We sell aerial photography kits to surveyors, clubs and small film crews, who now have to put an aircraft, a mount and a camera together themselves. We want one ready-to-fly quadcopter with a stabilised two-axis camera gimbal.

1. Volume: 4,000 a year.
2. Cost: aim for a factory cost below 400 US dollars, without the camera.
3. Flying mass with battery, gimbal and camera: 1,555 g.
4. Endurance: 0.19 h in hover, on 200 W.
5. Battery: our stock 11.1 V, 3,500 mAh pack, 135 x 44 x 25 mm and 255 g, changed without tools.
6. Camera: our action camera, 59 wide, 41 high and 21 mm deep, 71 g, with a lens barrel 23.5 mm across and 8 mm long.
7. A further 130 g must hang under the nose on the usual accessory joint: three 3 mm prongs, 3.2 mm gaps, M5 bolt.
8. Autopilot: our cased unit, 81.5 x 50 x 15.5 mm, kept out of the weather.
9. Space: within 820 x 600 x 330 mm with the propellers turning and the antenna up.
10. Camera movement: 40 degrees of roll each way; tilt from 75 degrees up to 120 degrees down, measured from the airframe. It must swing through all of this while the aircraft stands on a flat floor.
11. Picture: no leg in a 100-degree-wide level view, and no visible shake from the rotors.
12. Landing: survive a touchdown at three times the aircraft's weight.
13. Repair: a pilot changes a leg or a propeller in the field with hand tools.
14. Use: outdoors in dry weather, 0 to 40 °C.

## Design

**What the brief fixes**

Three times 1,555 g is 46 N on landing. A crooked touchdown can put half of that, 23 N, on one foot. In hover with the extra 130 g, each of four rotors lifts 1.685 x 9.81 / 4 = 4.1 N. The pack holds 3.5 x 11.1 = 38.9 Wh, so 0.19 h at 200 W uses almost all of it. Mass therefore matters more than anything else here.

**Rotors inside 600 mm**

Large slow propellers save power, but the length limit has to hold two discs and a gap. Two 305 mm discs need over 610 mm. Two of 280 mm with a 33 mm gap need about 593 mm, which just fits and would cut ideal hover power by about 9%. I take 254 mm, which gives shorter arms and a swept length of 540 mm, and keep 280 mm as a way to win back endurance.

The front motors stand 488 mm apart and the rear ones 452 mm, so 234 mm stays open between the front discs.

The motors drive the propellers directly. They are bought 2212 stator and magnet sets of 850 rpm/V, in turned aluminium housings. Each shaft runs in two 684 bearings with centres 16 mm apart. Two flats on the adapter drive the propeller, so its nut carries no drive torque.

**The camera goes under the middle**

A camera ahead of the nose would see more sky and allow short legs. But a quarter of a kilogram moved 145 mm forward needs the 255 g pack moved about as far back, and its end would then stand 110 mm out of the tail. So the gimbal hangs under the belly, with its axes crossing 24 mm ahead of centre, and the pack lies above it.

That sets the legs. With 45 degrees of roll and the worst tilt, the camera's far corner drops (57.5 + 23.4) x 0.707 = 57 mm below the axes. They stand 65 mm above the floor, which leaves about 8 mm. The legs bolt on near the motors. Seen from the lens, the nearest front leg is about 60 degrees off the centre line.

**A gimbal without gears**

Hobby servos are cheap, but their gear backlash shows in the picture. I use two equal direct-drive motors, each good for 0.04 N m. The camera's middle stands 28 mm to one side of the roll axis and the tilt motor balances it from the other. I estimate under 1 N mm out of balance on each axis. The roll frame and everything on it weigh about 209 g. At a mean radius of 35 mm that is 0.00026 kg m², so 0.04 N m gives about 150 rad/s².

A gyro on the cradle closes the loop. There are no encoders or end stops, and software holds the range.

Four silicone balls on a 64 mm square, between two plates, separate the gimbal from rotor vibration. Hover at about 5,000 rpm shakes at 83 Hz. Only the balls' lips hold the gimbal up, and it would fall if they tore. So two posts hang from the upper plate through 9 mm holes in the lower one, and each ends in a 12 mm washer. The washers lie 2.3 mm under the lower plate, so that they do not bridge the dampers, and catch it if the lips tear.

Hanger, roll arm and cradle are die-cast A380, with the motor seats milled and the shaft bores reamed. At 4,000 a year small dies pay, and cast bosses replace bolted joints. One shaft design serves both axes.

**Arms, between cost and mass**

A 16 x 1 mm carbon tube 205 mm long weighs only 15 g. It also needs a motor mount, a leg clamp and a root clamp on every arm. The cost aim decides for one moulded arm in PA6-GF30, with motor cup, wire groove and root in one piece. The same tool makes all four: both leg positions are drilled in each arm, and only the colour changes. That is 16,000 shots a year from one mould. The price is mass, and the check below finds it too high.

The arm roots are 17 mm deep. They lie between a 2 mm moulded tray and a 1.6 mm FR4 deck, with four screws each. On a rear leg, a foot load of 23 N acts 172 mm outside the nearest screws, so the root sees 4.0 N m. Hover gives under 1 N m, so landing decides the root.

The legs are moulded flat as open lattices in the same nylon. One M3 cross bolt and nut hold each leg, so a pilot changes it with a key and a spanner.

**Shells, tray and door**

The autopilot and the pack, one above the other, set the body. Upper and lower PC-ABS shells, 1.8 mm thick, part at the level of the arms' backs, so the arm openings are plain notches in the rim. The lower shell hangs from the tray on eight screws and carries the pack, the gimbal and the lug; the top shell holds only a few light parts.

The pack slides in from the tail into a bay 47 x 141 x 30 mm. Two 4 mm foam cushions, each squeezed by a quarter, take up the length. The door's sprung tongue hooks over the deck's rear edge and opens with a fingernail.

The deck and damper plates are flat, so they are routed from FR4 without a mould. The accessory lug is a separate PA6-GF30 moulding on two screws and can be replaced if it breaks.

**Power and wiring**

Each rotor draws 14 A at peak; with 2 A for gimbal and electronics that is 58 A in all, through connectors and a current sensor rated at 60 A. A short could set the pack alight, so the main socket's red lead has a slow 80 A fuse. The peak is 73% of its rating, so it opens only on a short, which at some 25 milliohm for pack and leads draws about 440 A. One four-channel speed controller sits between tray and deck. Four separate ones would need four sets of supply leads. Air enters through slots under the waist and passes the pack and the board. It leaves by windows in the deck and vents in the lid.

Three 18 AWG wires run in the groove under each arm, with their bullet connectors one behind the other. The gimbal leads hang in loops, so that they do not stiffen the dampers or the axes. The battery plug is the only main switch, and both halves hang on free leads so that each can be gripped.

**Building and servicing**

Each bell is balanced before it goes on its stator, and the finished motors are screwed into the arms. The speed controller is screwed to the tray, the arms go onto the tray's posts, and the deck closes the frame. The frame drops into the lower shell and is screwed from below. Electronics, lid and legs follow, then the gimbal on three screws, with the two catch washers screwed on under its plate, and the propellers last. Three screws open the lid with its leads still plugged in.

**Check against the brief**

- Volume: met in choice of process; moulds, small dies and bar work suit 4,000 a year.
- Cost: not costed. The shared gimbal shaft, routed plates and bought motor sets serve it. Carbon arms and stronger motors work against it, so it must be costed with them.
- Mass: missed. I estimate 1.80 kg with cables, about 250 g over. The arms must change to carbon tube, at a higher cost. Their mounts and clamps take back part of the saving and stronger motors add mass, so the other moulded parts must be lightened too, until a weighed parts list meets 1,555 g.
- Endurance and power: missed. Ideal hover power at 1.80 kg on 0.203 m² of disc is 106 W. At 47% overall efficiency that is about 227 W, or nine minutes with a tenth left in the pack. With the lug loaded, at 1.93 kg, a cautious 35% gives about 336 W and six minutes. The 280 mm propellers must come in, with the front and rear motors 27 mm farther apart: 227 x 254 / 280 = 206 W, and lower mass has to save the rest. At 1,555 g that is 206 x (1.555 / 1.80)^1.5 = 165 W, but 222 W at the cautious 35%, so hover power must be measured, and if it is that high, mass must fall to about 1.45 kg.
- Rotor torque: to be tested. At 227 W, with 70% reaching the shafts, each takes 40 W at 524 rad/s, or 0.076 N m against 0.09 lasting and 0.157 peak. The cautious figure gives 0.11 N m, above the lasting rating. The larger propellers make that 0.12 N m, so motors with a higher lasting rating must be fitted. They must also be wound for about 850 x (254 / 280)^(5/3) = 720 rpm/V, or the larger propellers draw well over 14 A each at full throttle and overload the 60 A connectors.
- Battery, camera, autopilot and accessory joint: met in size. The bay leaves the pack at least 3 mm, and it is changed by hand. The lens clamp's bore is 23.9 mm, the autopilot's case ends 7 mm under the satellite board and its sockets 6 mm, and prongs, gaps and bolt are as asked. The 130 g load can be carried, at the cost in endurance above; it moves the balance about 9 mm forward.
- Space: met against 820 x 600 x 330 mm: 742 x 540 x 291 mm, and 768 x 593 x 291 mm with the 280 mm propellers.
- Camera movement: met, 45 degrees each way against 40, 90 up against 75 and 135 down against 120, 8 mm clear of the floor, or over 5 mm with the dampers sagged onto their catch. The tightest pass is inside the gimbal, about 2 mm between cradle and hanger at full roll.
- Picture: legs met, at least 60 degrees each side against 50, and about 57 if the front legs move 13.5 mm forward with their motors. Shake is to be tested with the 280 mm propellers, which lower it to 83 x (254 / 280)² = 68 Hz, where the dampers isolate less. Their stiffness must be worked out first: they isolate only if the gimbal's natural frequency on them is below 68 / √2 = 48 Hz.
- Landing: to be tested. At 1.93 kg the load is 57 N and the root moment 4.9 N m, above the first figure. The legs and the new arms' mounts must be worked out for both before a drop test.
- Field repair: met; a leg has one bolt and nut, a propeller one 8 mm nut.
- Weather: to be tested. The motors and the lid's vents are open, so dust and rain can get in; the autopilot is covered but not sealed. If the test wets it, the vents need baffles. For 0 to 40 °C, the motors' and speed controller's heat and the cold pack's capacity have yet to be worked out.

Weak spots: the pack has no cut-off, because a cut-off in the air drops the aircraft, so nothing clears a short between the pack and the fuse. The fuse should sit in the pack's own lead, and the buyer must be asked for that change to the stock pack. A software fault can drive the camera past its range, so both axes need fixed stops, which aren't in the model yet.

The model that follows has neither the carbon arms and lighter mouldings nor the 280 mm propellers and their motors. The motors' size and spacing decide the new arms' mounts and lengths, so these have to be worked out together. All of them, and the gimbal's fixed stops, must be in before release.

design.py (build123d, millimetres) builds the pieces and their assembly, and ends with product, the parts list, where each made piece names the folder of its shop programs. Its other words: bodies: what moves as one, the first standing still; joins: how the copies of a body hold; joints: a tree, each at 0 in the pose drawn; after: joints that move first; holds_by: the pair that keeps a setting, or hand, or load; stops: copies that meet at the end of a range; cables: drawn only; order: each copy with the way it comes from, and how far; show: about six seconds of the product at work; in_place: wound, tied or threaded where it sits; limbs: a latch, tab or flap that bends as part of its piece; yearly: how many are made in a year; spec: the ratings, loads, sizes and flows of such a product; drives: what moves each axis; tools: tool points with their payload; balances: it walks, flies, swims or balances. Part 1 of 3:

FILE: design.py
"""Camera quadcopter on tall lattice legs, with a damped two-axis gimbal. The nose points to -y, the aircraft's left to +x."""

import functools
import math

from build123d import *


# ---------------------------------------------------------------- airframe
FRONT_MOTOR, FRONT_SWEEP = (244, -143), -19.5
REAR_MOTOR, REAR_SWEEP = (226, 143), 29
DRAFT, SHUT_OFF = 1, 3  # degrees: on mouldings, and on the edges of openings where a mould's halves shut on each other
SEAM = 194.5  # height of the shells' parting and of the arms' backs
WALL = 1.8
SHELL_FILLET, ARM_FILLET, LUG_FILLET = WALL / 2, 1, 1.2  # in inside corners, half the wall

# Half of the shell in plan, nose to tail: a point of the rim, the point of the flat crown and of the flat belly that it curves to, and how full those two curves are.
SKIN = [
    ((0, -114), (0, -52), (0, -46), 2.1, 2.6),
    ((24, -112.5), (8.5, -52), (11, -46), 2.15, 2.7),
    ((43, -108.5), (14, -52), (19, -45), 2.45, 3.0),
    ((50.5, -103), (16, -51), (22, -43), 2.65, 3.1),
    ((54, -93), (17, -49), (23, -40), 2.55, 2.9),
    ((59.5, -77), (19, -46), (23, -36), 2.3, 2.5),
    ((65, -61), (20.5, -41), (23, -31), 2.1, 2.2),
    ((67.5, -42), (21, -32), (23, -24), 2.0, 2.1),
    ((67.5, -5), (21, -5), (23, 0), 2.1, 2.1),
    ((65.5, 35), (25, 30), (24, 35), 2.4, 2.2),
    ((61, 72), (24, 48), (24, 65), 2.4, 2.2),
    ((52, 102), (20, 56), (23, 81), 2.3, 2.2),
    ((34, 115), (12, 59), (15, 86), 2.3, 2.2),
    ((0, 117.5), (0, 60), (0, 87), 2.3, 2.2),
]
CROWN, CROWN_FALL = 35, 0.03  # above the seam at y = 0, and its fall toward the tail
BELLY, BELLY_RISE = 52.5, 0.035  # below the seam at y = 0, and its rise toward the tail
WAIST = ((65.5, -57), (55, -9), (63.5, 36))  # the hollow between the arms, as an arc in plan
FLANK = ((63.5, 37), (47, 70), (34, 117))  # the hollow behind the rear arm
HOLLOW_LEAN, HOLLOW_BLEND = 0.05, 5
VENT_COUNT, VENT_PITCH, VENT_WIDTH = 6, 6.2, 3.4
VENT_FROM, VENT_TO = (52.5, 10), (36, 19)
AIR_INLET, FLANK_HOLE = (48.5, -7, 16, 3), (57.5, 37, 3)  # under each waist: x, y, length, width; under each rear arm: x, y, diameter
LID_RIBS, LID_RIB, LID_PLAY = [(53.9, -21, 180), (53.7, 3, 180), (24, -110.7, 90)], (2.6, 3), 0.15  # where they leave the wall, and which way; depth, and height over the seam
NOSE_SCREW, TAIL_SCREW = (41, -96), (0, 106)
INSERT_D, INSERT_LENGTH = 4, 5  # M3 heat-set insert
WELL_D, WELL_FLOOR, FRAME_WELL_FLOOR = 6.4, 2.6, 3.5  # the thicker floor keeps the two screws in each of the tray's posts apart
BUTTON_AT, BUTTON_SEAT, BUTTON_HOLE = (0, 91), 220, 7.2
BUZZER_AT, BUZZER_SEAT = (0, 45), 224.3
TAIL_WINDOW = (28, 112.5)  # width, and where it starts
DOOR_Y, DOOR_GAP = 76, 0.2
HINGE_Y, HINGE_Z, KNUCKLE_R, KNUCKLE_IN, KNUCKLE_OUT = 78.7, 147.2, 2.3, 11.4, 16  # sunk within the belly
HINGE_PIN_D, HINGE_EYE, HINGE_GAP, KNUCKLE_NOTCH, DOOR_SWING = 2, 2.3, 1.3, 7.5, 140
DOOR_EYES, DOOR_EYE_PITCH, DOOR_EYE_WIDTH, DOOR_SILL = 5, 5, 1.7, (44, 147.9)  # the floor is thicker behind the hinge: width and top
LATCH_WIDTH, LATCH_LENGTH, LATCH_SLOT, LATCH_BITE, LATCH_PLAY, LATCH_BEND = 18, 24, 1.2, 1.8, 0.3, 5.2
BATTERY, BATTERY_FLOOR, BATTERY_Y = (44, 135, 25), 149.7, 15.5  # 3S 3500 mAh pack
BAY, BAY_MOUTH, BAY_FLARE = (47, 141, 30), 10, 2.5  # it takes a pack that is 2 over size, or has swollen by a fifth; its mouth flares on all four sides
BAY_FRONT, BAY_BACK, BAY_TOP = BATTERY_Y - BAY[1] / 2, BATTERY_Y + BAY[1] / 2, BATTERY_FLOOR + BAY[2]
RIB, RUNNERS, GUIDE_HEIGHT, BUTTRESSES, DOOR_RIBS = 1.2, (6.5, 18), 7, (8, 20), (0, 5, 10, 18.5)
CUSHION, CUSHION_Z = (38, 11, 4), 157  # one on the end stop and one on the door; the pack squeezes each by a quarter
USB_AT, USB_SCREWS = (-50.8, -9, 167), 17  # inner face of its pad; pitch of its screws
LEAD_HOLE, LEAD_HOLE_D = (-32.5, 0, 146), 10  # the gimbal's leads leave the belly here; their plug is 9 over its corners
LUG_SEAT, LUG_WIDTH, LUG_BOTTOM = 159.5, 25, 145.5
LUG_RAMP, LUG_SCREW = (-90, -75), (5.5, -97)
PRONG_AT, PRONG_R, PRONG, PRONG_GAP = (-130, 153), 7.5, 3, 3.2  # three-prong action camera mount, M5 bolt

ARM_PART, ARM_BOTTOM = 188, 177.5
ARM_ROOT, ARM_NECK = (-194, 15), (-30, 12.5)  # distance from the motor, half width
ARM_ENTRY, ARM_END = -200.7, -219.5  # where it enters the shell, and where it ends
ARM_SHOULDER, ARM_SIDE, ARM_LEDGE = 5, (184.5, 191), 183
RAIL_IN, RAIL_OUT = 4.6, 7
POCKET_COUNT, POCKET_PITCH, POCKET_FIRST, POCKET_RIB, POCKET_FLOOR = 15, 11, -34, 1.8, 185
TOOTH_GAP, TOOTH_DEPTH = 5, 2.5
CUP_R, CUP_BORE, CUP_TOP, CUP_FLOOR, CUP_CHIN, CUP_BOTTOM = 20, 17.3, 197.5, 174, 14.5, 165.7
CUP_FLOOR_THICK, CUP_NOTCHES, CUP_NOTCH_PITCH, CUP_WINDOW = 2.5, 4, 18, 8.5
CUP_RIB, CUP_PEG, MOTOR_PLAY = (1.2, 3), 1.5, 0.15  # four ribs centre the motor, and a peg in one of its vents lines up the screws
LEG_SEAT, LEG_SEAT_Z = (-73, -41), 175.3
FRONT_LEG, REAR_LEG, LEG_BOLT_Z, LEG_BOLT_HOLE = -62, -52.5, 178.6, 3.2
POSTS = [(u, v) for u in (-205.5, -214.5) for v in (-10, 10)]
POST_D, POST_TOP = 6, 192.3
MAIN_WIRE, PHASE_WIRE, WIRE_Z = 3.5, 2.1, 181.2  # 14 and 18 AWG
WIRE_WINDOW = (5.4, 8)  # through the cup's wall: length and width at its top
WIRE_GRIPS, GRIP_GAP = (-177.5, -100.5), 5.7  # ribs in the groove squeeze the three wires by a tenth
BULLETS, BULLET_D, BULLET_LENGTH = (-160, -139, -118), 3.4, 18  # one behind the other

# The leg in its own plane, from its cross bolt: inner and outer edge at neck, knee and foot, and the ribs between its windows.
LEG_INNER = [(-16, 170), (-36, 128), (11, 0)]
LEG_OUTER = [(14, 170), (-13, 128), (27.5, 0)]
LEG_THICK = [16, 11, 7]
LEG_RIBS = [(150, 152.5), (136, 138.5), (128, 128), (116, 109.5), (100, 93), (83, 76), (66, 59), (48, 42), (30.5, 25.5), (17.5, 13)]
LEG_RAIL, LEG_RIB, LEG_SOLE = 2.7, 2.2, 4.2
LEG_HEAD, LEG_HEAD_TOP = (35, 20), 182.9
LEG_STRUT_AT, LEG_STRUT, LEG_STRUT_TOP = 3, (2.4, 8.7), 180.2  # they keep the arm's rails apart beside the bolt

TRAY_THICK, HOOD_WALL, FENCE_HEIGHT, DECK_THICK = 2, 1.6, 4.5, 1.6
TRAY_EDGE = [(31, -84.5), (49.5, -90), (59.3, -62.5), (51, -38), (49.5, -9), (51, 15), (56.8, 32), (43, 58.5), (39, 73)]
DECK_NOSE = [(32, -87.5), (51, -90), (61.3, -62)]
DECK_WAIST = [(52.5, -9), (59.5, 35)]
DECK_FLANK = [(44, 70), (32, 111)]
DECK_TAIL = (12, 115.2)
DECK_NOTCH, DECK_SLOT = (45, -9, 28), (6, 32, 22, 9)  # wire ways: x, y, length; x, y, length, width
DECK_WINDOW = (24, 19, 22, 10)  # the speed controller's warm air rises through these to the vents: x, y, width, length
PAD, PAD_CORNER = (12, 12, 3), 2

# ---------------------------------------------------------------- motors, from the face that they are screwed on by
SHAFT_D, SHAFT_LEAD, CLIP_GROOVE, CLIP_THICK, CLIP_PLAY, SHIM_THICK = 4, 0.5, 3.2, 0.6, 0.1, 0.3  # the clip's play in its groove is the shaft's end float
BEARING_D, BEARING_WIDTH, BEARING_RACE = 9, 4, 5.6  # 684ZZ
STACK, TUBE_BORE, TUBE_D, SHOULDER_D = 20, 7.6, 11, 13  # the bearing tube: over both bearings, between them, under the stator and below it
PRESS, ADAPTER_PRESS, BEARING_PRESS, RUBBER_PRESS = 0.02, 0.03, 0.01, 0.2  # interference on the diameter; the lower bearing's seat is N7
BEARING_BOND = 0.02  # play in the upper bearing's seat, F7, which retaining compound fills
BASE_D, BASE_THICK, BASE_PCD, BASE_VENT_D, BASE_VENT_R = 27.5, 3.5, 19, 5, 9.7  # four M3 on a 19 circle
STATOR = dict(d=22, bottom=8, high=12)  # 2212, twelve teeth
RING = dict(d=28, bottom=6.5, top=22.5)
AIR_GAP, MAGNET_THICK, RING_WALL, TEETH, POLES = 0.5, 1.5, 1, 12, 14
BELL_SPIGOT, BELL_RIM, BELL_TOP, BELL_PLATE, BELL_CROWN_R = 1.8, 24, 30, 1.8, 8
BELL_HUB_D, BELL_HUB_TOP, BELL_BORE_R = 9, 32, 11.7
SPOKES, SPOKE_WIDTH, WINDOW_R = 5, 3, 3.2
ADAPTER_D, ADAPTER_NOSE, ADAPTER_FLANGE, ADAPTER_RIM, PROP_SEAT, STUD_D, STUD_TOP, STUD_THREAD = 6.5, 5.4, 13, 0.8, 33.4, 5, 46.6, 8.5
KEY_D, KEY_FLATS, KEY_HEIGHT, KEY_PLAY = 8, 6.2, 1.6, 0.2  # two flats drive the propeller, so that its nut carries no torque
SHAFT_FOOT, SHAFT_TOP, ADAPTER_CLEAR = -2.5, 29, STACK + 1  # the shaft is pressed home onto the floor of the adapter's bore

PROP_R, PROP_PITCH, HUB_D, HUB_HEIGHT, PROP_BORE = 127, 119, 13.5, 6.4, 5.1
# Blade stations: radius, chord, thickness.
BLADE = [(4.5, 8.5, 3.6), (11, 9.5, 3.4), (19, 13.5, 2.8), (29, 18.5, 2.4), (40, 23, 2.2), (52, 26.5, 2.0), (64, 28.5, 1.9), (77, 28.5, 1.7),
         (89, 26.5, 1.6), (101, 23, 1.4), (112, 18, 1.3), (121, 12.5, 1.1), (PROP_R, 7, 1.0)]
BLADE_EDGE, BLADE_CAMBER, BLADE_LEAD, BLADE_STEEPEST = 0.85, 0.035, 0.45, 22  # edge thickness
PROP_NUT, PROP_WASHER = (5, 8, 3.5, 1.5), (5.3, 13, 1)  # DIN 985 M5, which locks without preload; at 1.2 N m the hub bears 14 MPa on its seat and 11 under the washer
PROP_ANGLES = [-23.5, 21, 27, -29]

# ---------------------------------------------------------------- gimbal; hanger, roll arm, cradle and camera are drawn from where its axes cross
GIMBAL = (0, -24, 65)
ROLL_RANGE, TILT_RANGE = [-45, 45], [-90, 135]
DAMPER_SQUARE, DAMPER_Y, DAMPER_BALL, DAMPER_NECK, DAMPER_LIP, DAMPER_LIP_THICK, DAMPER_BORE = 64, -15, 15, 9, 14, 2.3, 6
PLATE_THICK, UPPER_PLATE, LOWER_PLATE, EYE_R, PLATE_BAR, PLATE_PANEL = 1.6, 132.4, 122.7, 9.5, 13, 44
CATCH_POST, CATCH_WASHER, CATCH_HOLE = (3, 5, 12), (3.2, 12, 1), 9  # posts hang from the upper plate through the lower one, and their washers catch it if the dampers tear
CATCH_FOOT = UPPER_PLATE - CATCH_POST[2]
BRACKET_Y, BRACKET_WIDTH, BRACKET_THICK = -13, 13, 3
BRACKET_WING = [(22, 134), (30, 135), (38, 140.5), (47, 140.5), (53, 149)]  # its underside
BRACKET_FRONT, BRACKET_SIDE = (0, -52, 139.6), (42.5, BRACKET_Y, 143.5)  # pads on the belly
BELLY_BOSS = INSERT_LENGTH + 2.5  # from a pad's face to the top of its boss inside
PLATE_SCREW = (15, BRACKET_Y)
ROLL_FACE, TILT_FACE = 57.5, 25
FLANGE_D, FLANGE_THICK, SPIGOT, FLANGE_PCD = 36, 3, 1.5, 16
LEAD_R, LEAD_ANGLE, LEAD_D, LEAD_SLIT = 10.3, 225, 3.4, 1.7  # the lead rises between two coils, well inside the rotor, and is laid in through the slit with its plug on
LEAD_GROOVE = (2.5, 6)  # in the boss behind the flange: width and depth
GIMBAL_STATOR = dict(d=25, bottom=6.5, high=8)
GIMBAL_RING = dict(d=31, bottom=3.6, top=17.4)
CAP_TOP, CAP_PLATE, CAP_BORE, CAP_SPIGOT, CAP_EDGE = 24.2, 1.5, 26.5, 1.5, 1.2
CAP_HUB_D, CAP_HUB = 8, STACK - SPIGOT + SHIM_THICK + CLIP_THICK  # the cap is pressed on until its hub meets the clip
CAP_SLOT_Z, CAP_SLOT_WIDTH, CAP_SLOT_D, CAP_SLOT_DEPTH = 18.6, 2, 12, 2.8
GIMBAL_SHAFT_END, SET_SCREW_AT, FLAT_LENGTH, FLAT_AT = -20, -16.7, 3.8, 1.65  # the flat ends short of the shaft's end, so an eased screw still keeps the hub on
SEAT_D, SEAT_BORE, SEAT_GRIP, SEAT_STOCK, CAST_DRAFT = 24, 8.2, 5, 0.4, 2
HANGER_HALF, HANGER_BARREL, ROLL_ARM_HALF, ROLL_PAD = 3.5, 12.5, 5.5, 7
HUB_GAP, HUB_LEAD = 0.7, 0.4  # each hub stops on a clip, this far from the boss that it turns against
HUB_STOPS = [-HANGER_BARREL - HUB_GAP, -ROLL_PAD - HUB_GAP]
ROLL_HUB, CRADLE_HUB = ROLL_FACE + HUB_STOPS[0], TILT_FACE + HUB_STOPS[1]
ROLL_SET_SCREW, CRADLE_SET_SCREW = ROLL_FACE + SET_SCREW_AT, TILT_FACE + SET_SCREW_AT
HANGER_TOP = LOWER_PLATE - GIMBAL[2]
HANGER_EDGE = [(-6.5, HANGER_TOP + SEAT_STOCK), (16, HANGER_TOP + SEAT_STOCK), (16, 46.5), (47, 33), (51, 28), (53, 9), (45.5, 9), (45.5, 14), (38, 18), (37, 27.5), (11, 37.5), (8.5, 42.5), (8.5, 52.5), (-6.5, 52.5)]
HANGER_PANEL = [(12.5, 40.5), (13.5, 39.1), (39.5, 29), (41, 20), (47.5, 18), (47, 27.5), (45, 31), (13, 44.5)]
HANGER_WINDOW = (44, 24, 8, 3)  # its middle, length and width
HANGER_SCREWS, HANGER_TAP = (2.5, 12), 5.5
HANGER_DOWELS, DOWEL, DOWEL_DEPTH, DOWEL_HOLE = (-3.75, 7), (2.5, 6), 4, 2.55  # they set the camera's heading within a quarter of a degree
DOWEL_SEAT = DOWEL[0] - 0.01  # in the hanger: m6 pressed into N7
ROLL_ARM_EDGE = [(-6, ROLL_HUB - 7), (5.5, ROLL_HUB - 7), (TILT_FACE - 6, 25), (TILT_FACE - 6, 9), (TILT_FACE - 0.5, 9), (TILT_FACE - 0.5, 27.5), (7.5, ROLL_HUB), (-6, ROLL_HUB)]
TIE_AT, TIE_ANGLE, TIE_ROOM, TIE_BAND = (14.4, 33.3), -43.5, (6.3, 1.7), (2.5, 0.9)  # on the roll arm: its width and the room for the leads
CAMERA, CAMERA_AT, CAMERA_PLAY = (59, 21, 41), (-28, -0.8, 0), 0.4
LENS_AT, LENS_D, LENS_LENGTH = (CAMERA_AT[0] + 13.5, 7.5), 23.5, 8
CAMERA_BACK, CAMERA_FRONT, CAMERA_SIDE = CAMERA_AT[1] + CAMERA[1] / 2, CAMERA_AT[1] - CAMERA[1] / 2, CAMERA_AT[0] + CAMERA[0] / 2
CRADLE_X, CRADLE_HALF, CRADLE_WALL, CRADLE_BACK = (-26, CAMERA_SIDE + 3.5), 22, 2.2, CAMERA_BACK + 7
CHEEK_TIP, GUSSET = (CAMERA_FRONT + 3, 7), 13  # the cheek's front end: place and half height; how far the gussets reach from the hub's axis
CLAMP_SCREW_Z, CLAMP_THICK, CLAMP_D, CLAMP_EAR_R, CLAMP_STEP = 24.5, 4.5, 30, 3.5, 1.2
CLAMP_COLLAR, CLAMP_BORE, CLAMP_TAP, CLAMP_GAP = 27, LENS_D + 0.4, 6.5, 0.6
CAMERA_SKIN, LENS_GLASS, LENS_BEZEL, DISPLAY = 1.5, 12, 17, (13, 16.5)
DISPLAY_AT, CAMERA_BUTTON, CAMERA_LAMPS = (CAMERA_AT[0] - 19.5, 7.5), (CAMERA_AT[0] - 19.5, -11), [(CAMERA_AT[0] - 8, z) for z in (-7, -14)]
CAMERA_PORT = (CAMERA_FRONT + 5, 13.5, 7.7, 3.2)  # mini USB in its side: middle, length and width
CLAMP_SLOT = (-15, 9, 2.6)  # its middle, length and width

# ---------------------------------------------------------------- boards: width, length, thickness; pitch and size of their holes
ESC, ESC_HOLES, ESC_AT = (76, 76, 1.6), (68, 68, 2.4), (0, -16, 184)
PHASE_PADS, PHASE_ROW, BATTERY_PAD, ESC_SIGNAL, ESC_AUX = (6, 16, 26), 35, 4.5, (34.3, 0), (-30.7, 0)
GPS, GPS_HOLES, GPS_AT, GPS_PILOT = (38, 38, 1.6), (31, 31, 2.4), (0, -45, 223.4), 5.6
PATCH, GPS_SOCKETS = (25, 25, 4), [(-6, 14.5), (6.5, 14.5)]
CONTROLLER, CONTROLLER_HOLES, CONTROLLER_AT = (50, 44, 1.2), (40, 36, 2.2), (0, 17, 118.2)
CONTROLLER_SOCKETS = dict(roll=(12, 17), sensor=(0, 17), tilt=(-12, 17), supply=(20, -2), tuning=(-21.3, -1))
SENSOR, SENSOR_HOLES, SENSOR_AT = (18, 30, 1.2), (0, 24, 2.2), (-11, CAMERA_BACK + 4.5, 0)
SENSOR_SOCKET = (5, 0)
SUPPLY_PITCH, SUPPLY_LANE = 2, 1.6  # the gimbal's supply: between its JST PH pins, and between its wires
BOARD_CORNER = 2
AUTOPILOT, AUTOPILOT_Y, OUTPUT, OUTPUT_X = (50, 81.5, 15.5), -29, (13, 12, 7.8), 8
AUTOPILOT_SOCKETS = dict(power=(-15, -30), usb=(-15, -8), tilt=(-15, 3), receiver=(15, -8), buzzer=(15, 3), gps=(6, 20), compass=(-6.5, 20), radio=(-15, 32), switch=(0, 32), lamp=(15, 32))
RADIO, RADIO_AT = (26.7, 55.5, 13.3), (-16.5, 58)
ANTENNA_X, ANTENNA_Y, ANTENNA_LEAN, ANTENNA_LENGTH = -22, 116, 11.5, 87
STRIP, STRIP_AT, STRIP_WAYS, STRIP_MOUTH = (16, 96, 12), (-35, -27), 12, (3, 4)  # diameter and height of the mouths
RECEIVER, RECEIVER_AT = (16, 34, 7), (36, -30)
POWER_MODULE, POWER_MODULE_AT = (21, 25, 9), (0, 49)
MAIN_PLUG, PLUG_POLES, BALANCE_PLUG, LAMP_AT = (4, 97.5, 187), 7.2, (-19, 96, 172), (11, 106)  # the plugs hang on their leads behind the pack
FUSE, FUSE_AT = (7, 17, 6), (-23.4, 73.25, 184.2)  # it fills the straight between the two bends of the main socket's red lead

DECK_TOP = SEAM + DECK_THICK
TRAY_BOTTOM = ARM_BOTTOM - TRAY_THICK
HOOD_TOP = BAY_TOP + HOOD_WALL
ON_PADS = DECK_TOP + PAD[2]
SLOPE, SHUT_SLOPE = (math.tan(math.radians(angle)) for angle in (DRAFT, SHUT_OFF))
# Front left, front right, rear left, rear right; x runs out along each arm.
ARMS = [Location((side * x, y, 0), (0, 0, sweep if side > 0 else 180 - sweep)) for (x, y), sweep in ((FRONT_MOTOR, FRONT_SWEEP), (REAR_MOTOR, REAR_SWEEP)) for side in (1, -1)]


def at(frame, x=0.0, y=0.0, z=0.0):
    """A point of a frame, in the aircraft's coordinates."""
    return tuple((frame * Pos(x, y, z)).position)


def both(*points):
    """Points and their twins on the other side."""
    return [(side * x, *rest) for x, *rest in points for side in (1, -1)]


def closed(half):
    """A whole outline from its left half."""
    return [*half, *[(-x, y) for x, y in reversed(half) if x]]


def circle(radius, count, start=0.0):
    return [(radius * math.cos(a), radius * math.sin(a)) for a in (math.radians(start + 360 * k / count) for k in range(count))]


def corners(holes, centre=(0, 0)):
    """Where a board's screws stand."""
    return sorted({(centre[0] + i * holes[0] / 2, centre[1] + j * holes[1] / 2) for i in (-1, 1) for j in (-1, 1)})


def peg(point, d, length, way=(0, 0, 1), draft=DRAFT):
    """A boss or core pin that is d across at the point and grows along its way."""
    plane, grown = Plane(point, z_dir=way), d / 2 + length * math.tan(math.radians(draft))
    return Solid.make_cone(d / 2, grown, length, plane) if draft else Solid.make_cylinder(d / 2, length, plane)


def slab(x, y, z, width, length, height, draft=DRAFT):
    """A rib or window that is width by length at z and grows toward z + height."""
    grow = 2 * abs(height) * math.tan(math.radians(draft))
    return Solid.make_loft([Wire.make_rect(width + g, length + g, Plane((x, y, z + h))) for g, h in ((0, 0), (grow, height))], ruled=True)


UP, DOWN = (0, 0, 1), (0, 0, -1)
FRAME_POSTS = [at(arm, u, v)[:2] for arm in ARMS for u, v in POSTS]
FRAME_SCREWS = [at(arm, u, v)[:2] for arm in ARMS for u, v in POSTS[2:]]
LID_SCREWS = [*[(*p, SEAM) for p in both(NOSE_SCREW)], (*TAIL_SCREW, DECK_TOP)]
BELLY_PADS = [BRACKET_FRONT, *both(BRACKET_SIDE)]
DAMPERS = corners((DAMPER_SQUARE, DAMPER_SQUARE), (0, DAMPER_Y))
USB_FRAME = Location(USB_AT, (0, -DRAFT, 0)) * Plane.YZ.location


# ================================================================ shells
@functools.cache
def skin(side, inset=0.0):
    """The body above (1) or below (-1) the seam, or the room that lies inset within it."""
    rim = [Vector(*p) for p in closed([s[0] for s in SKIN])]
    flat = [Vector(*p) for p in closed([s[1 if side > 0 else 2] for s in SKIN])]
    full = [s[3 if side > 0 else 4] for s in (*SKIN, *SKIN[-2:0:-1])]
    knots = [0.0]
    for a, b in zip(rim, rim[1:] + rim[:1]):
        knots.append(knots[-1] + (b - a).length)
    edge = Edge.make_spline(rim, periodic=True, parameters=knots)
    rim = [p + edge.tangent_at(p).rotate(Axis.Z, 90) * inset for p in rim]
    height, fall = (CROWN, CROWN_FALL) if side > 0 else (BELLY, BELLY_RISE)
    rings, last = [], 0.9985
    for step in (0, 0.16, 0.32, 0.47, 0.61, 0.73, 0.835, 0.915, 0.968, 0.992, 1):
        points = []
        for r, f, n in zip(rim, flat, full):
            out, end = ((1 - (s * last) ** n) ** (1 / n) for s in (step, 1))
            p = f + (r - f) * ((out - end) / (1 - end) * (1 - 0.04 * step))
            points.append(p + Vector(0, 0, SEAM + side * step * (height - fall * p.Y - inset)))
        rings.append(Wire([Edge.make_spline(points, periodic=True, parameters=knots)]))
    hollows = []
    for arc in (Edge.make_three_point_arc(*points) for points in (WAIST, FLANK)):
        r = arc.radius + inset
        for x, y in both(tuple(arc.arc_center)[:2]):
            hollows.append(Solid.make_cone(r - HOLLOW_LEAN, r + 60 * HOLLOW_LEAN, 61, Plane((x, y, SEAM - side), x_dir=(x, 0, 0), z_dir=(0, 0, side))))
    body = Solid.make_loft(rings).cut(*hollows)
    creases = ShapeList(dict.fromkeys(edge for face in body.faces().filter_by(GeomType.CONE) for edge in face.edges() if abs(edge.center().Z - SEAM) > 1))
    return body.fillet(HOLLOW_BLEND - inset, creases)


def top_shell_openings():
    """Vents, the button's seat, and the notches for antenna and latch."""
    with BuildPart() as vents:
        with BuildSketch(Plane.XY.offset(SEAM + 12)):
            for k in range(VENT_COUNT):
                for start, end in zip(both(VENT_FROM), both(VENT_TO)):
                    a, b = (Vector(x, y + k * VENT_PITCH) for x, y in (start, end))
                    with Locations((a + b) / 2):
                        SlotCenterToCenter((b - a).length, VENT_WIDTH - 0.5, rotation=math.degrees(math.atan2(b.Y - a.Y, b.X - a.X)))
        extrude(amount=26, taper=-DRAFT)
    return [*vents.solids(), peg((*BUTTON_AT, BUTTON_SEAT), 13, 12, draft=3),
            slab(ANTENNA_X, ANTENNA_Y, SEAM - 1, 11, 26, 30), slab(0, TAIL_WINDOW[1] + 5, SEAM - 1, TAIL_WINDOW[0], 10, 30)]


def top_shell_moulding():
    with BuildPart() as room:
        add(skin(1, WALL))
        add([peg(p, 7.6, 45) for p in LID_SCREWS], mode=Mode.SUBTRACT)
        add([peg((*p, GPS_AT[2]), 4.6, 12) for p in corners(GPS_HOLES, GPS_AT)], mode=Mode.SUBTRACT)
        add(peg((*BUTTON_AT, BUTTON_SEAT - WALL), 16.4, 14, draft=3), mode=Mode.SUBTRACT)
        add(peg((*BUZZER_AT, BUZZER_SEAT), 24, 8) - peg((*BUZZER_AT, BUZZER_SEAT - 1), 21.6, 10, draft=-DRAFT), mode=Mode.SUBTRACT)  # the buzzer is taped to this ring
    with BuildPart() as shell:
        add(skin(1))
        add(room.part, mode=Mode.SUBTRACT)
        add(top_shell_openings(), mode=Mode.SUBTRACT)
        add([peg(p, INSERT_D, INSERT_LENGTH + 0.5, draft=0) for p in LID_SCREWS], mode=Mode.SUBTRACT)
        add([peg(p, 3.8, depth, draft=-0.6) for p, depth in zip(LID_SCREWS, (22, 22, 15))], mode=Mode.SUBTRACT)
        add([peg((*p, GPS_AT[2]), 1.8, GPS_PILOT, draft=0) for p in corners(GPS_HOLES, GPS_AT)], mode=Mode.SUBTRACT)
    return shell.part


def make_top_shell():
    with BuildPart() as shell:
        add(top_shell_moulding())
        add(peg((*BUTTON_AT, BUTTON_SEAT - WALL - 0.5), BUTTON_HOLE, 3, draft=0), mode=Mode.SUBTRACT)
    return shell.part


def lug_recess(grow=0.0):
    """The step under the nose that the camera lug lies in."""
    fall = (LUG_SEAT - LUG_BOTTOM) / (LUG_RAMP[1] - LUG_RAMP[0])
    wires = []
    for down in (0, 24):
        half, back = LUG_WIDTH / 2 + 0.5 + grow + 2 * down * SLOPE, LUG_RAMP[0] + 0.3 + 0.4 * grow + down / fall
        wires.append(Wire.make_polygon([(x, y, LUG_SEAT + grow - down) for x, y in ((-half, -125), (half, -125), (half, back), (-half, back))]))
    return Solid.make_loft(wires, ruled=True)


def lower_shell_wells():
    """All that is sunk into the lower shell from below."""
    floors = [*[((*p, SEAM - WELL_FLOOR), WELL_FLOOR) for p in both(NOSE_SCREW)], *[((*p, TRAY_BOTTOM - FRAME_WELL_FLOOR), FRAME_WELL_FLOOR) for p in FRAME_SCREWS]]
    return [lug_recess(), *[peg(p, WELL_D, p[2] - 138, DOWN, 0.6) for p, _ in floors], *[peg(p, 3.4, thick + 0.2, draft=0) for p, thick in floors],
            *[peg((x, y, z - 1), INSERT_D, INSERT_LENGTH + 2, draft=0) for x, y, z in BELLY_PADS],
            *[peg((*p, LUG_SEAT - 1), 2.3, 9, draft=0) for p in both(LUG_SCREW)], peg(LEAD_HOLE, LEAD_HOLE_D + 4, 6, DOWN), peg(LEAD_HOLE, LEAD_HOLE_D, WALL + 0.2, draft=0)]


def air_inlets():
    x, y, length, width = AIR_INLET
    with BuildPart() as inlets:
        with BuildSketch(Plane.XY.offset(LUG_SEAT)):
            with Locations(*both((x, y))):
                SlotOverall(length - 0.4, width - 0.6, rotation=90)
        extrude(amount=12, dir=DOWN, taper=-SHUT_OFF)
    return inlets.solids()


def lid_ribs():
    """Ribs on the wall, and their tips, which rise into the top shell and bring the two rims into line."""
    depth, high = LID_RIB
    places = [Location((side * x, y, SEAM), angle if side > 0 else 180 - angle) for x, y, angle in LID_RIBS for side in (1, -1)]
    with BuildPart() as tip:
        with BuildSketch(Plane.XZ):
            Polygon((LID_PLAY + 0.1, 0), (depth, 0), (depth - 0.1, high), (depth / 2, high), (LID_PLAY + 0.2, high / 2), align=None)
        extrude(amount=RIB / 2, both=True)
    return [place * slab((depth - 1) / 2, 0, 0, depth + 1, RIB, -42, 0.5) for place in places], [place * tip.part for place in places]


def bay_ribs():
    """Four runners that ramp up from the door, two guides with flared mouths, and the end stop with its buttresses."""
    mouth, toe, start, top = DOOR_Y - 1, DOOR_Y - 3, BAY_FRONT - RIB / 2, CUSHION_Z + CUSHION[1] / 2 + 0.5
    throat, flank, guide_top = mouth - BAY_MOUTH, (BAY[0] + RIB) / 2, BATTERY_FLOOR + GUIDE_HEIGHT
    ramp = Plane((0, throat, BATTERY_FLOOR), z_dir=(0, BAY_FLARE, BAY_MOUTH))
    with BuildPart() as ribs:
        add([slab(x, (start + toe) / 2, BATTERY_FLOOR, RIB, toe - start, -10) for x in RUNNERS])
        split(bisect_by=ramp, keep=Keep.BOTTOM)
        with BuildSketch(Plane.XY.offset(guide_top)):
            middle = [(flank, start), (flank, throat), (flank + BAY_FLARE, mouth)]
            Polygon(*[(x + RIB / 2, y) for x, y in middle], *[(x - RIB / 2, y) for x, y in middle[::-1]], align=None)
        extrude(amount=17, dir=DOWN, taper=-0.6)
        add([slab(x, BAY_FRONT - 3.5, top - 2, RIB, 6, -21, 0.6) for x in BUTTRESSES])
        mirror(about=Plane.YZ)
        add(slab(0, start, top, BAY[0] + 2 * RIB + 6, RIB, -23, 0.6))
    return ribs.part


def usb_openings():
    """The micro USB plug's window, and two spot-faced screw holes."""
    with BuildPart() as holes:
        with Locations(USB_FRAME):
            Box(11, 7, 14)
            with GridLocations(USB_SCREWS, 0, 2, 1):
                Cylinder(1.2, 14)
                with Locations((0, 0, -5)):
                    Cylinder(2.3, 5)
    return holes.part


def arm_notch():
    """The gap in the rim for one arm."""
    w, rail, ledge = ARM_ROOT[1] + 0.15, RAIL_OUT + 0.2, ARM_LEDGE - 0.3
    foot, side = ARM_BOTTOM - 0.3, ARM_SIDE[0] - 0.3
    corner = rail + SHUT_SLOPE * (ledge - ARM_FILLET - foot)
    with BuildPart() as notch:
        with BuildSketch(Plane.YZ.offset(ARM_ENTRY - 2)):
            Polygon(*closed([(rail, foot), (corner, ledge - ARM_FILLET), (corner + ARM_FILLET, ledge), (w - ARM_SHOULDER, ledge), (w, side), (w + SHUT_SLOPE * (SEAM + 1 - side), SEAM + 1)]), align=None)
        extrude(amount=16)
    return notch.part


def knuckles():
    """The shell's two hinge knuckles, each with a web that ties it to the belly."""
    with BuildPart() as part:
        with BuildSketch(Plane.YZ.offset(KNUCKLE_IN)):
            with Locations((HINGE_Y, HINGE_Z)):
                Circle(KNUCKLE_R)
                Polygon((0, -KNUCKLE_R), (0, KNUCKLE_R), (-7, KNUCKLE_R), (-14, -1.6), (-8, -KNUCKLE_R), align=None)
        extrude(amount=KNUCKLE_OUT - KNUCKLE_IN, dir=(1, 0, 0))
        mirror(about=Plane.YZ)
    return part.part


def hinge_hole(d):
    return peg((-KNUCKLE_OUT - 1, HINGE_Y, HINGE_Z), d, 2 * KNUCKLE_OUT + 2, (1, 0, 0), 0)


def doorway():
    return slab(0, DOOR_Y - DOOR_GAP + 30, HINGE_Z - 3, 150, 60, 55, 0.6)


def door_stop(grow=0.0):
    """The bevel under the belly's rear lip, which the open door lies flat against."""
    sunk = HINGE_Z - (SEAM - BELLY + BELLY_RISE * HINGE_Y)
    with BuildPart() as bevel:
        with BuildSketch(Plane.YZ):
            with Locations(Location((HINGE_Y, HINGE_Z), math.degrees(math.atan(BELLY_RISE)) - DOOR_SWING) * Pos(0, -sunk - grow)):
                Rectangle(12, 6, align=(Align.MIN, Align.MIN))
        extrude(amount=45, both=True)
        split(bisect_by=Plane.XY.offset(BATTERY_FLOOR - 0.4), keep=Keep.BOTTOM)
    return bevel.part


def make_lower_shell():
    ribs, tips = lid_ribs()
    with BuildPart() as room:
        add(skin(-1, WALL))
        tops = [*[(*p, SEAM) for p in both(NOSE_SCREW)], *[(*p, TRAY_BOTTOM) for p in FRAME_SCREWS]]
        add([lug_recess(WALL), bay_ribs(), *[peg(p, WELL_D + 3, 56, DOWN, 0.6) for p in tops]], mode=Mode.SUBTRACT)
        fillet(room.edges(Select.NEW), SHELL_FILLET)  # their roots on the belly
        add([peg((x, y, z + BELLY_BOSS), 7.6, 12, DOWN) for x, y, z in BELLY_PADS], mode=Mode.SUBTRACT)
        add([peg((*p, LUG_SEAT + 9.5), 5.8, 9, DOWN) for p in both(LUG_SCREW)], mode=Mode.SUBTRACT)
        add(peg(Vector(LEAD_HOLE) + (0, 0, WALL), LEAD_HOLE_D + 7.6, 8, DOWN), mode=Mode.SUBTRACT)
        add(door_stop(WALL), mode=Mode.SUBTRACT)
        add(ribs, mode=Mode.SUBTRACT)
        with Locations(USB_FRAME * Pos(0, -6, -2)):
            Box(USB_SCREWS + 6, 21, 4, mode=Mode.SUBTRACT)
    with BuildPart() as shell:
        add(skin(-1))
        add([peg(p, 7.6, BELLY_BOSS) for p in BELLY_PADS])
        add(room.part, mode=Mode.SUBTRACT)
        add([doorway(), door_stop()], mode=Mode.SUBTRACT)
        add(knuckles())
        add(hinge_hole(HINGE_PIN_D), mode=Mode.SUBTRACT)
        add(lower_shell_wells(), mode=Mode.SUBTRACT)
        add([usb_openings(), *air_inlets()], mode=Mode.SUBTRACT)
        add([peg((*p, ARM_BOTTOM - 2), FLANK_HOLE[2], 20, DOWN, 0) for p in both(FLANK_HOLE[:2])], mode=Mode.SUBTRACT)
        add(tips)
        with Locations(*ARMS):
            add(arm_notch(), mode=Mode.SUBTRACT)
    return shell.part


TAIL = SKIN[-1][0][1]
# The door's front edge from the side: under the hinge it stands back, to swing past the belly.
DOOR_FRONT = [(DOOR_Y + DOOR_GAP, SEAM - DOOR_GAP - 0.5), (DOOR_Y + DOOR_GAP, HINGE_Z + 2), (HINGE_Y + HINGE_GAP, HINGE_Z + 1.4), (HINGE_Y + HINGE_GAP, HINGE_Z - 10)]


def door_eyes():
    """Ribs on the door's floor that end in the hinge's eyes."""
    with BuildPart() as ribs:
        with BuildSketch(Plane.XZ.offset(KNUCKLE_R + 0.5 - HINGE_Y)):
            with Locations((0, HINGE_Z)):
                with GridLocations(DOOR_EYE_PITCH, 0, DOOR_EYES, 1):
                    Rectangle(DOOR_EYE_WIDTH, 3 * KNUCKLE_R)
        extrude(amount=-32, taper=-0.6)
        with BuildSketch(Plane.YZ):
            with Locations((HINGE_Y, HINGE_Z)):
                Circle(KNUCKLE_R)
                Polygon((0, -KNUCKLE_R), (30, -KNUCKLE_R - 0.4), (30, KNUCKLE_R + 0.4), (0, KNUCKLE_R), align=None)
        extrude(amount=KNUCKLE_OUT, both=True, mode=Mode.INTERSECT)
    return ribs.part


def knuckle_notches():
    with BuildPart() as notches:
        with BuildSketch(Plane.XY.offset(HINGE_Z)):
            with Locations(*both(((KNUCKLE_IN + KNUCKLE_OUT) / 2, HINGE_Y))):
                RectangleRounded(KNUCKLE_OUT - KNUCKLE_IN + 0.6, 2 * KNUCKLE_NOTCH, 1.5)
        extrude(amount=6, both=True)
    return notches.solids()


def make_battery_door():
    eyes = door_eyes()
    with BuildPart() as room:
        add(skin(-1, WALL))
        add(eyes, mode=Mode.SUBTRACT)
        with BuildSketch(Plane.XZ.offset(-DOOR_Y)):
            with Locations((0, DOOR_SILL[1] - 3)):
                Rectangle(DOOR_SILL[0], 6)
        extrude(amount=-28, taper=-0.6, mode=Mode.SUBTRACT)
        with BuildSketch(Plane.XZ.offset(-BAY_BACK)):  # seven ribs carry the cushion that keeps the battery in
            with Locations(*both(*[(x, CUSHION_Z + CUSHION[1] / 2) for x in DOOR_RIBS])):
                Rectangle(RIB, 20, align=(Align.CENTER, Align.MAX))
        extrude(amount=-32, taper=-0.6, mode=Mode.SUBTRACT)
    with BuildPart() as door:
        add(skin(-1))
        add(room.part, mode=Mode.SUBTRACT)
        with BuildSketch(Plane.YZ):
            Polygon(*DOOR_FRONT, (TAIL + 3, DOOR_FRONT[-1][1]), (TAIL + 3, SEAM - DOOR_GAP), align=None)
        extrude(amount=70, both=True, mode=Mode.INTERSECT)
        add(knuckle_notches(), mode=Mode.SUBTRACT)
        add(split(eyes, Plane.XZ.offset(-HINGE_Y - HINGE_GAP), mode=Mode.PRIVATE))
        add(hinge_hole(HINGE_EYE), mode=Mode.SUBTRACT)
        # the latch is a tongue of the wall with a lip for a fingernail; its barb rides onto the deck's edge on a self-locking ramp that takes up the play
        with Locations(*both(((LATCH_WIDTH + LATCH_SLOT) / 2, TAIL, SEAM))):
            Box(LATCH_SLOT, 20, 2 * LATCH_LENGTH, mode=Mode.SUBTRACT)
        with BuildSketch(Plane.YZ):
            inner, barb, catch = TAIL - WALL + 0.1, DECK_TAIL[1] - LATCH_BITE, DECK_TOP + LATCH_PLAY
            Polygon((inner, SEAM - 1.5), (TAIL - 0.3, SEAM - 1.5), (TAIL - 0.3, catch + 2), (TAIL + 1.5, catch + 3), (TAIL + 1.5, catch + 4.3),
                    (inner + 0.3, catch + 4.3), (barb, catch + 0.9), (barb, catch), (inner, catch - LATCH_PLAY * (inner - barb) / LATCH_BITE), align=None)
        extrude(amount=LATCH_WIDTH / 2 - 0.2, both=True)
    return door.part


def make_camera_lug():
    (nose, level), half = PRONG_AT, 1.5 * PRONG + PRONG_GAP
    fork = nose + PRONG_R + 1.5
    with BuildPart() as lug:
        with BuildSketch(Plane.XY.offset(level)):
            Polygon(*closed([(half, nose - 10), (half, fork + 3), (LUG_WIDTH / 2, -104), (LUG_WIDTH / 2, LUG_RAMP[1] + 2)]), align=None)
            with Locations(*both(((PRONG + PRONG_GAP) / 2, fork - 15))):
                RectangleRounded(PRONG_GAP - 0.1, 30, LUG_FILLET, mode=Mode.SUBTRACT)
        extrude(amount=9, both=True, taper=0.6)
        with BuildSketch(Plane.YZ):
            Polygon((nose, LUG_BOTTOM + 0.3), (LUG_RAMP[1] - 1.5, LUG_BOTTOM - 1), (LUG_RAMP[1] - 1.4, LUG_BOTTOM + 1.3), (LUG_RAMP[0], LUG_SEAT), (nose, LUG_SEAT), align=None)
            with Locations(PRONG_AT):
                Circle(PRONG_R)
        extrude(amount=LUG_WIDTH, both=True, mode=Mode.INTERSECT)
        add(peg((half + 3.5, *PRONG_AT), 12, 4, (-1, 0, 0), 15))  # holds the bolt's nut
        add(lug_pockets(), mode=Mode.SUBTRACT)
        add(lug_bolt_hole(), mode=Mode.SUBTRACT)
    return lug.part


def lug_pockets():
    roof = LUG_SEAT - 2.4
    with BuildPart() as pockets:
        with BuildSketch(Plane.XY.offset(roof)):
            Polygon(*closed([(5.3, -118.5), (9.3, -105.5)]), align=None)
            with Locations((0, LUG_SCREW[1])):
                Rectangle(LUG_WIDTH - 4.8, 13)
        extrude(amount=-14, taper=-DRAFT)
        add(slab(0, -86.3, roof - 6.5, LUG_WIDTH - 4.8, 4.6, -7.5))
        fillet(pockets.edges() - pockets.edges().group_by(Axis.Z)[0], LUG_FILLET)
        add([peg((*p, roof), 3.4, 2.6, draft=0) for p in both(LUG_SCREW)])
    return pockets.part


def lug_bolt_hole():
    with BuildPart() as hole:
        with BuildSketch(Plane.YZ.offset(1.5 * PRONG + PRONG_GAP)):
            with Locations(PRONG_AT):
                RegularPolygon(4.1, 6, major_radius=False)
        extrude(amount=5, taper=-DRAFT)
        add(peg((-9, *PRONG_AT), 5.3, 18, (1, 0, 0), 0.6))
    return hole.part


# ================================================================ frame
def arm_half_width(u):
    (u0, w0), (u1, w1) = ARM_ROOT, ARM_NECK
    return w0 + (w1 - w0) * (u - u0) / (u1 - u0)


def arm_section(u, w, shoulder=True):
    ledge = max(w - ARM_SHOULDER, RAIL_OUT + ARM_FILLET + 0.2)
    half = [(RAIL_OUT - 0.1, ARM_BOTTOM), (RAIL_OUT, ARM_LEDGE), (ledge, ARM_LEDGE), (w - 0.1, ARM_SIDE[0]), (w, ARM_PART), (w - 0.1, ARM_SIDE[1]), (w - (ARM_SHOULDER if shoulder else 0.2), SEAM)]
    section = Face(Wire.make_polygon([(u, v, z) for v, z in closed(half)]))
    return section.fillet_2d(ARM_FILLET, [v for v in section.vertices() if math.isclose(abs(v.Y), RAIL_OUT)])  # the rails' roots


def arm_pockets():
    """The lattice in the arm's back: a row of wide cells between two rows of small ones."""
    long = POCKET_PITCH - POCKET_RIB
    with BuildPart() as pockets:
        with BuildSketch(Plane.XY.offset(POCKET_FLOOR)):
            for k in range(POCKET_COUNT):
                u = POCKET_FIRST - k * POCKET_PITCH
                with Locations((u, 0)):
                    RectangleRounded(long - 0.3, 2 * (arm_half_width(u) - ARM_SHOULDER) - 4, 2.6)
            with Locations(((ARM_ROOT[0] + ARM_END) / 2 + 0.5, 0)):
                RectangleRounded(ARM_ROOT[0] - ARM_END - 3, 2 * RAIL_IN, 2)
        extrude(amount=SEAM - POCKET_FLOOR + 1, taper=-DRAFT)
        fillet(pockets.edges().group_by(Axis.Z)[0], ARM_FILLET)
        with BuildSketch(Plane.XY.offset(POCKET_FLOOR + 1)):
            for k in range(2 * POCKET_COUNT - 2):
                u = POCKET_FIRST - (k + 2) * POCKET_PITCH / 2 + 2.7
                with Locations((u, arm_half_width(u) - 3.5)):
                    Trapezoid(4.9, 3.5, 68, rotation=180 * (k % 2))
            with Locations((ARM_ROOT[0] - 3.7, ARM_ROOT[1] - 5)):
                Rectangle(5, 6.4)
            mirror(about=Plane.XZ)
        extrude(amount=SEAM - POCKET_FLOOR, dir=UP, taper=-DRAFT)
    return pockets.part


def arm_hollows():
    """What is sunk in from below: the wire groove with its gripping ribs, the hollow neck, the wires' window into the cup, and two open slots that slide onto the tray's posts."""
    start, end = ARM_END - 1, -CUP_R - 2
    window = slab(-CUP_BORE - 1.7, 0, ARM_LEDGE, *WIRE_WINDOW, CUP_BOTTOM - ARM_LEDGE - 1, SHUT_OFF)
    with BuildPart() as neck:
        with BuildSketch(Plane.XY.offset(SEAM - 2.2)):
            Polygon((-27.5, -11), (-15, -13.3), (-15, 13.3), (-27.5, 11), align=None)
            Circle(CUP_R - 0.1, mode=Mode.SUBTRACT)
        extrude(amount=ARM_BOTTOM - SEAM + 1, taper=-DRAFT)
    with BuildPart() as groove:
        add(slab((start + end) / 2, 0, ARM_LEDGE, end - start, 2 * RAIL_IN - 0.3, CUP_BOTTOM - ARM_LEDGE - 1))
        fillet(groove.edges().filter_by(Axis.X).group_by(Axis.Z)[-1], ARM_FILLET)
        add([slab(u, side * (GRIP_GAP / 2 + 1.5), ARM_BOTTOM + 1.5, 1.8, 3, 5) for u in WIRE_GRIPS for side in (1, -1)], mode=Mode.SUBTRACT)
    with BuildPart() as slots:
        with BuildSketch(Plane.XY.offset(POST_TOP)):
            for u, v in POSTS[:2]:
                SlotCenterPoint((ARM_END, v), (u, v), POST_D - 0.1)
        extrude(amount=16, dir=DOWN, taper=-0.6)
    return [groove.part, *neck.solids(), window, slab(-31.5, 0, ARM_LEDGE - 0.05, 10, 20.6, -7), *[slab(-33, v, ARM_SIDE[1] - 0.3, 12.4, 3.2, -14) for v in (-8.9, 8.9)], *slots.solids()]

def arm_moulding():
    floor, seat, vent = CUP_FLOOR - CUP_FLOOR_THICK, BASE_D / 2 + MOTOR_PLAY, BASE_VENT_D / 2 - MOTOR_PLAY
    with BuildPart() as rib:
        with BuildSketch(Plane.XZ):
            with Locations((0, CUP_FLOOR)):
                Polygon((seat, 0), (CUP_BORE, 0), (CUP_BORE, CUP_RIB[1]), (seat + 1, CUP_RIB[1]), (seat, CUP_RIB[1] - 1), align=None)
        extrude(amount=CUP_RIB[0] / 2, both=True)
    with BuildPart() as neck:
        with BuildSketch(Plane.XY.offset(ARM_PART)):
            Polygon((-37, -12.8), (-9, -17.2), (-9, 17.2), (-37, 12.8), align=None)
        extrude(amount=12, both=True, taper=1.5)
        with BuildSketch(Plane.XZ):
            Polygon((-36, ARM_SIDE[0]), (-29, ARM_BOTTOM - 0.5), (-8, ARM_BOTTOM - 0.5), (-8, CUP_TOP), (-17, CUP_TOP), (-24, SEAM), (-30, SEAM), (-36.2, ARM_SIDE[1]), (-36.3, ARM_PART), align=None)
        extrude(amount=CUP_R, both=True, mode=Mode.INTERSECT)
    with BuildPart() as arm:
        loft([arm_section(*ARM_ROOT), arm_section(*ARM_NECK)], ruled=True)
        extrude(arm_section(*ARM_ROOT, shoulder=False), amount=ARM_ROOT[0] - ARM_END + 1, dir=(-1, 0, 0))
        with BuildSketch(Plane.XZ):
            Polygon((ARM_END - 2, ARM_BOTTOM - 1), (ARM_END + 0.2, ARM_BOTTOM - 1), (ARM_END, ARM_PART), (ARM_END + SHUT_SLOPE * (SEAM + 1 - ARM_PART), SEAM + 1), (ARM_END - 2, SEAM + 1), align=None)
        extrude(amount=CUP_R, both=True, mode=Mode.SUBTRACT)
        add(neck.part)
        with BuildSketch(Plane.XZ):
            Polygon((0, CUP_BOTTOM), (CUP_CHIN, CUP_BOTTOM), (CUP_R - 0.35, CUP_FLOOR + 0.5), (CUP_R, ARM_PART), (CUP_R - 0.25, CUP_TOP - 0.6), (CUP_R - 0.85, CUP_TOP), (0, CUP_TOP), align=None)
        revolve(axis=Axis.Z)
        add(peg((0, 0, CUP_FLOOR), 2 * CUP_BORE - 0.8, 25), mode=Mode.SUBTRACT)
        add(peg((0, 0, floor), 2 * CUP_CHIN - 3.6, 7, DOWN), mode=Mode.SUBTRACT)
        for side in (90, 270):  # notches in the chin's flanks, and a window at its tip
            with PolarLocations(0, CUP_NOTCHES, side - CUP_NOTCH_PITCH * (CUP_NOTCHES - 1) / 2, CUP_NOTCH_PITCH * CUP_NOTCHES):
                add(slab(CUP_CHIN, 0, CUP_BOTTOM + 1.8, 6, 2, -2, 6), mode=Mode.SUBTRACT)
        add(slab(CUP_CHIN + 1, 0, floor, 9, CUP_WINDOW, -7), mode=Mode.SUBTRACT)
        with Locations((0, 0, CUP_FLOOR)):  # motor face: four M3 on a 19 circle, room for the clip, cooling holes
            Hole(4)
            with PolarLocations(BASE_PCD / 2, 4, 45):
                Hole(1.7)
            with Locations(*circle(BASE_VENT_R, 4, 270)[:3]):
                Hole(BASE_VENT_D / 2)
        add(turned([(0, 0), (vent, 0), (vent, CUP_PEG - 0.5), (vent - 0.5, CUP_PEG), (0, CUP_PEG)]).moved(Pos(-BASE_VENT_R, 0, CUP_FLOOR)))
        with PolarLocations(0, 4, 45):
            add(rib.part)
        # the rails are toothed, except where the leg is bolted on
        for k in range(int((LEG_SEAT[0] - ARM_ROOT[0]) / POCKET_PITCH) - 1):
            add(slab(LEG_SEAT[0] - (k + 1) * POCKET_PITCH, 0, ARM_BOTTOM + TOOTH_DEPTH, TOOTH_GAP - 1, 2 * RAIL_OUT + 1, -TOOTH_DEPTH - 0.5, 12), mode=Mode.SUBTRACT)
        add(slab(sum(LEG_SEAT) / 2, 0, ARM_BOTTOM, LEG_SEAT[1] - LEG_SEAT[0], 2 * RAIL_OUT - 0.2, LEG_SEAT_Z - ARM_BOTTOM, -DRAFT))
        add(arm_pockets(), mode=Mode.SUBTRACT)
        add(arm_hollows(), mode=Mode.SUBTRACT)
        add([peg((u, v, POST_TOP), 3.4, 3, draft=0) for u, v in POSTS], mode=Mode.SUBTRACT)
    return arm.part


def make_arm():
    with BuildPart() as arm:
        add(arm_moulding())
        with Locations(*[Location((u, 0, LEG_BOLT_Z), (90, 0, 0)) for u in (FRONT_LEG, REAR_LEG)]):
            Cylinder(LEG_BOLT_HOLE / 2, 2 * RAIL_OUT + 2, mode=Mode.SUBTRACT)
    return arm.part


def leg_fork():
    """The slot in the leg's head for the arm's rails, with two struts standing in it and three pockets under it. Its chamfered mouth clears the rails' roots."""
    with BuildPart() as fork:
        add(slab(0, 0, LEG_SEAT_Z, LEG_HEAD[0] + 4, 2 * RAIL_OUT + 0.1, 8, 0.6))
        add(slab(0, 0, LEG_HEAD_TOP - ARM_FILLET, LEG_HEAD[0] + 4, 2 * RAIL_OUT, 2 * ARM_FILLET, 45))
        add([slab(x, 0, LEG_INNER[0][1] - 0.3, length, 2 * RAIL_OUT - 3, 6) for x, length in ((-9, 8.8), (0, 2.8), (8.1, 7))])
        add([slab(x, 0, LEG_STRUT_TOP, *LEG_STRUT, -6, 0.6) for x in (-LEG_STRUT_AT, LEG_STRUT_AT)], mode=Mode.SUBTRACT)
    return fork.part


def make_leg():
    def edge_at(edge, z):
        (x0, z0), (x1, z1) = edge[:2] if z > edge[1][1] else edge[1:]
        return x0 + (x1 - x0) * (z - z0) / (z1 - z0), z

    neck, (long, wide) = LEG_INNER[0][1], LEG_HEAD
    with BuildSketch() as strut:
        Polygon(*LEG_INNER, *LEG_OUTER[::-1], align=None)
    with BuildSketch() as lattice:
        offset(strut.sketch, -LEG_RAIL, kind=Kind.INTERSECTION)
        with Locations((0, 0)):
            Rectangle(80, 2 * LEG_SOLE, mode=Mode.SUBTRACT)
        for inner, outer in LEG_RIBS:
            a, b = Vector(edge_at(LEG_INNER, inner)), Vector(edge_at(LEG_OUTER, outer))
            with Locations((a + b) / 2):
                Rectangle((b - a).length + 4, LEG_RIB + 0.2, rotation=math.degrees(math.atan2(b.Y - a.Y, b.X - a.X)), mode=Mode.SUBTRACT)
        fillet(lattice.vertices(), 1.5)
    with BuildPart() as leg:
        with BuildSketch(Plane.XZ):
            add(strut.sketch)
            Polygon((-long / 2 + 1.5, neck), (long / 2 - 2.5, neck), (long / 2, neck + 2), (long / 2, LEG_HEAD_TOP), (-long / 2, LEG_HEAD_TOP), (-long / 2, neck + 2), align=None)
        extrude(amount=wide / 2, both=True, taper=DRAFT)
        with BuildSketch(Plane.XZ):
            add(lattice.sketch)
        extrude(amount=wide / 2, both=True, taper=-DRAFT, mode=Mode.SUBTRACT)
        with BuildSketch(Plane.YZ):
            flank = [(t / 2, z) for t, (_, z) in zip(LEG_THICK[::-1], LEG_INNER[::-1])]
            Polygon(*closed([(flank[0][0], -1), *flank[1:], (wide / 2, neck + 3), (wide / 2, LEG_HEAD_TOP + 1)]), align=None)
        extrude(amount=45, both=True, mode=Mode.INTERSECT)
        add(leg_fork(), mode=Mode.SUBTRACT)
        add(peg((0, -wide / 2, LEG_BOLT_Z), LEG_BOLT_HOLE, wide, (0, 1, 0), 0), mode=Mode.SUBTRACT)
    return leg.part


TRAY_REAR = Plane((0, TRAY_EDGE[-1][1], TRAY_BOTTOM), z_dir=(0, 1, SHUT_SLOPE))


def hood(grow=0.0):
    """The top of the battery bay, which rises through the tray; or that room grown by a wall. Its flare runs on past the tray's edge."""
    throat, sections = TRAY_EDGE[-1][1] - BAY_MOUTH, []
    for y, flare, lean in ((BAY_FRONT - grow, 0, 0.3), (throat, 0, 0), (throat + 4 * BAY_MOUTH, 4 * BAY_FLARE, 0)):
        half, top, foot = BAY[0] / 2 + grow + flare, BAY_TOP + grow + flare, TRAY_BOTTOM - 1
        sections.append(Wire.make_polygon([(s * (half + 3 * SLOPE * (top - z)), y - lean * (z == foot), z) for s, z in ((1, foot), (1, top), (-1, top), (-1, foot))]))
    return Solid.make_loft(sections, ruled=True)


def make_tray():
    bosses, (width, length, _) = corners(ESC_HOLES, ESC_AT), POWER_MODULE
    with BuildPart() as tray:
        with BuildSketch(Plane.XY.offset(TRAY_BOTTOM)) as plan:
            Polygon(*closed(TRAY_EDGE), align=None)
            fillet(plan.vertices(), 2)
            with Locations(*both((41, USB_AT[1] - 2))):  # beside the pack, air from the inlets reaches the speed controller
                SlotOverall(44, 10, rotation=90, mode=Mode.SUBTRACT)
        extrude(amount=TRAY_THICK)
        add(hood(HOOD_WALL).split(TRAY_REAR, Keep.BOTTOM))  # its open end leans for the shut-off
        split(bisect_by=Plane.XY.offset(TRAY_BOTTOM))
        add(hood(), mode=Mode.SUBTRACT)
        with BuildSketch(Plane.XY.offset(HOOD_TOP)):  # four corners round the power module take the pull on its pigtail
            with Locations(POWER_MODULE_AT):
                Rectangle(width + 2 * RIB + 0.5, length + 2 * RIB + 0.5)
                for size in ((width + 0.3, length + 0.3), (2 * width, 14), (14, 2 * length)):
                    Rectangle(*size, mode=Mode.SUBTRACT)
        extrude(amount=FENCE_HEIGHT, taper=DRAFT)
        add([peg((*p, ARM_BOTTOM), POST_D, POST_TOP - ARM_BOTTOM, draft=-0.6) for p in FRAME_POSTS])
        (outer, _), (inner, _) = POSTS[::2]  # a web joins the two posts in each of an arm's slots
        add([arm * slab((outer + inner) / 2, v, ARM_BOTTOM, outer - inner, 1.8, 13, -0.6) for arm in ARMS for _, v in POSTS[:2]])
        add([peg((*p, ARM_BOTTOM), 5, ESC_AT[2] - ARM_BOTTOM, draft=-DRAFT) for p in bosses])
        add([peg((*p, TRAY_BOTTOM), 2.2, POST_TOP - TRAY_BOTTOM, draft=0.6) for p in FRAME_POSTS], mode=Mode.SUBTRACT)
        add([peg((*p, TRAY_BOTTOM), 1.65, ESC_AT[2] - TRAY_BOTTOM, draft=0.6) for p in bosses], mode=Mode.SUBTRACT)
    return tray.part
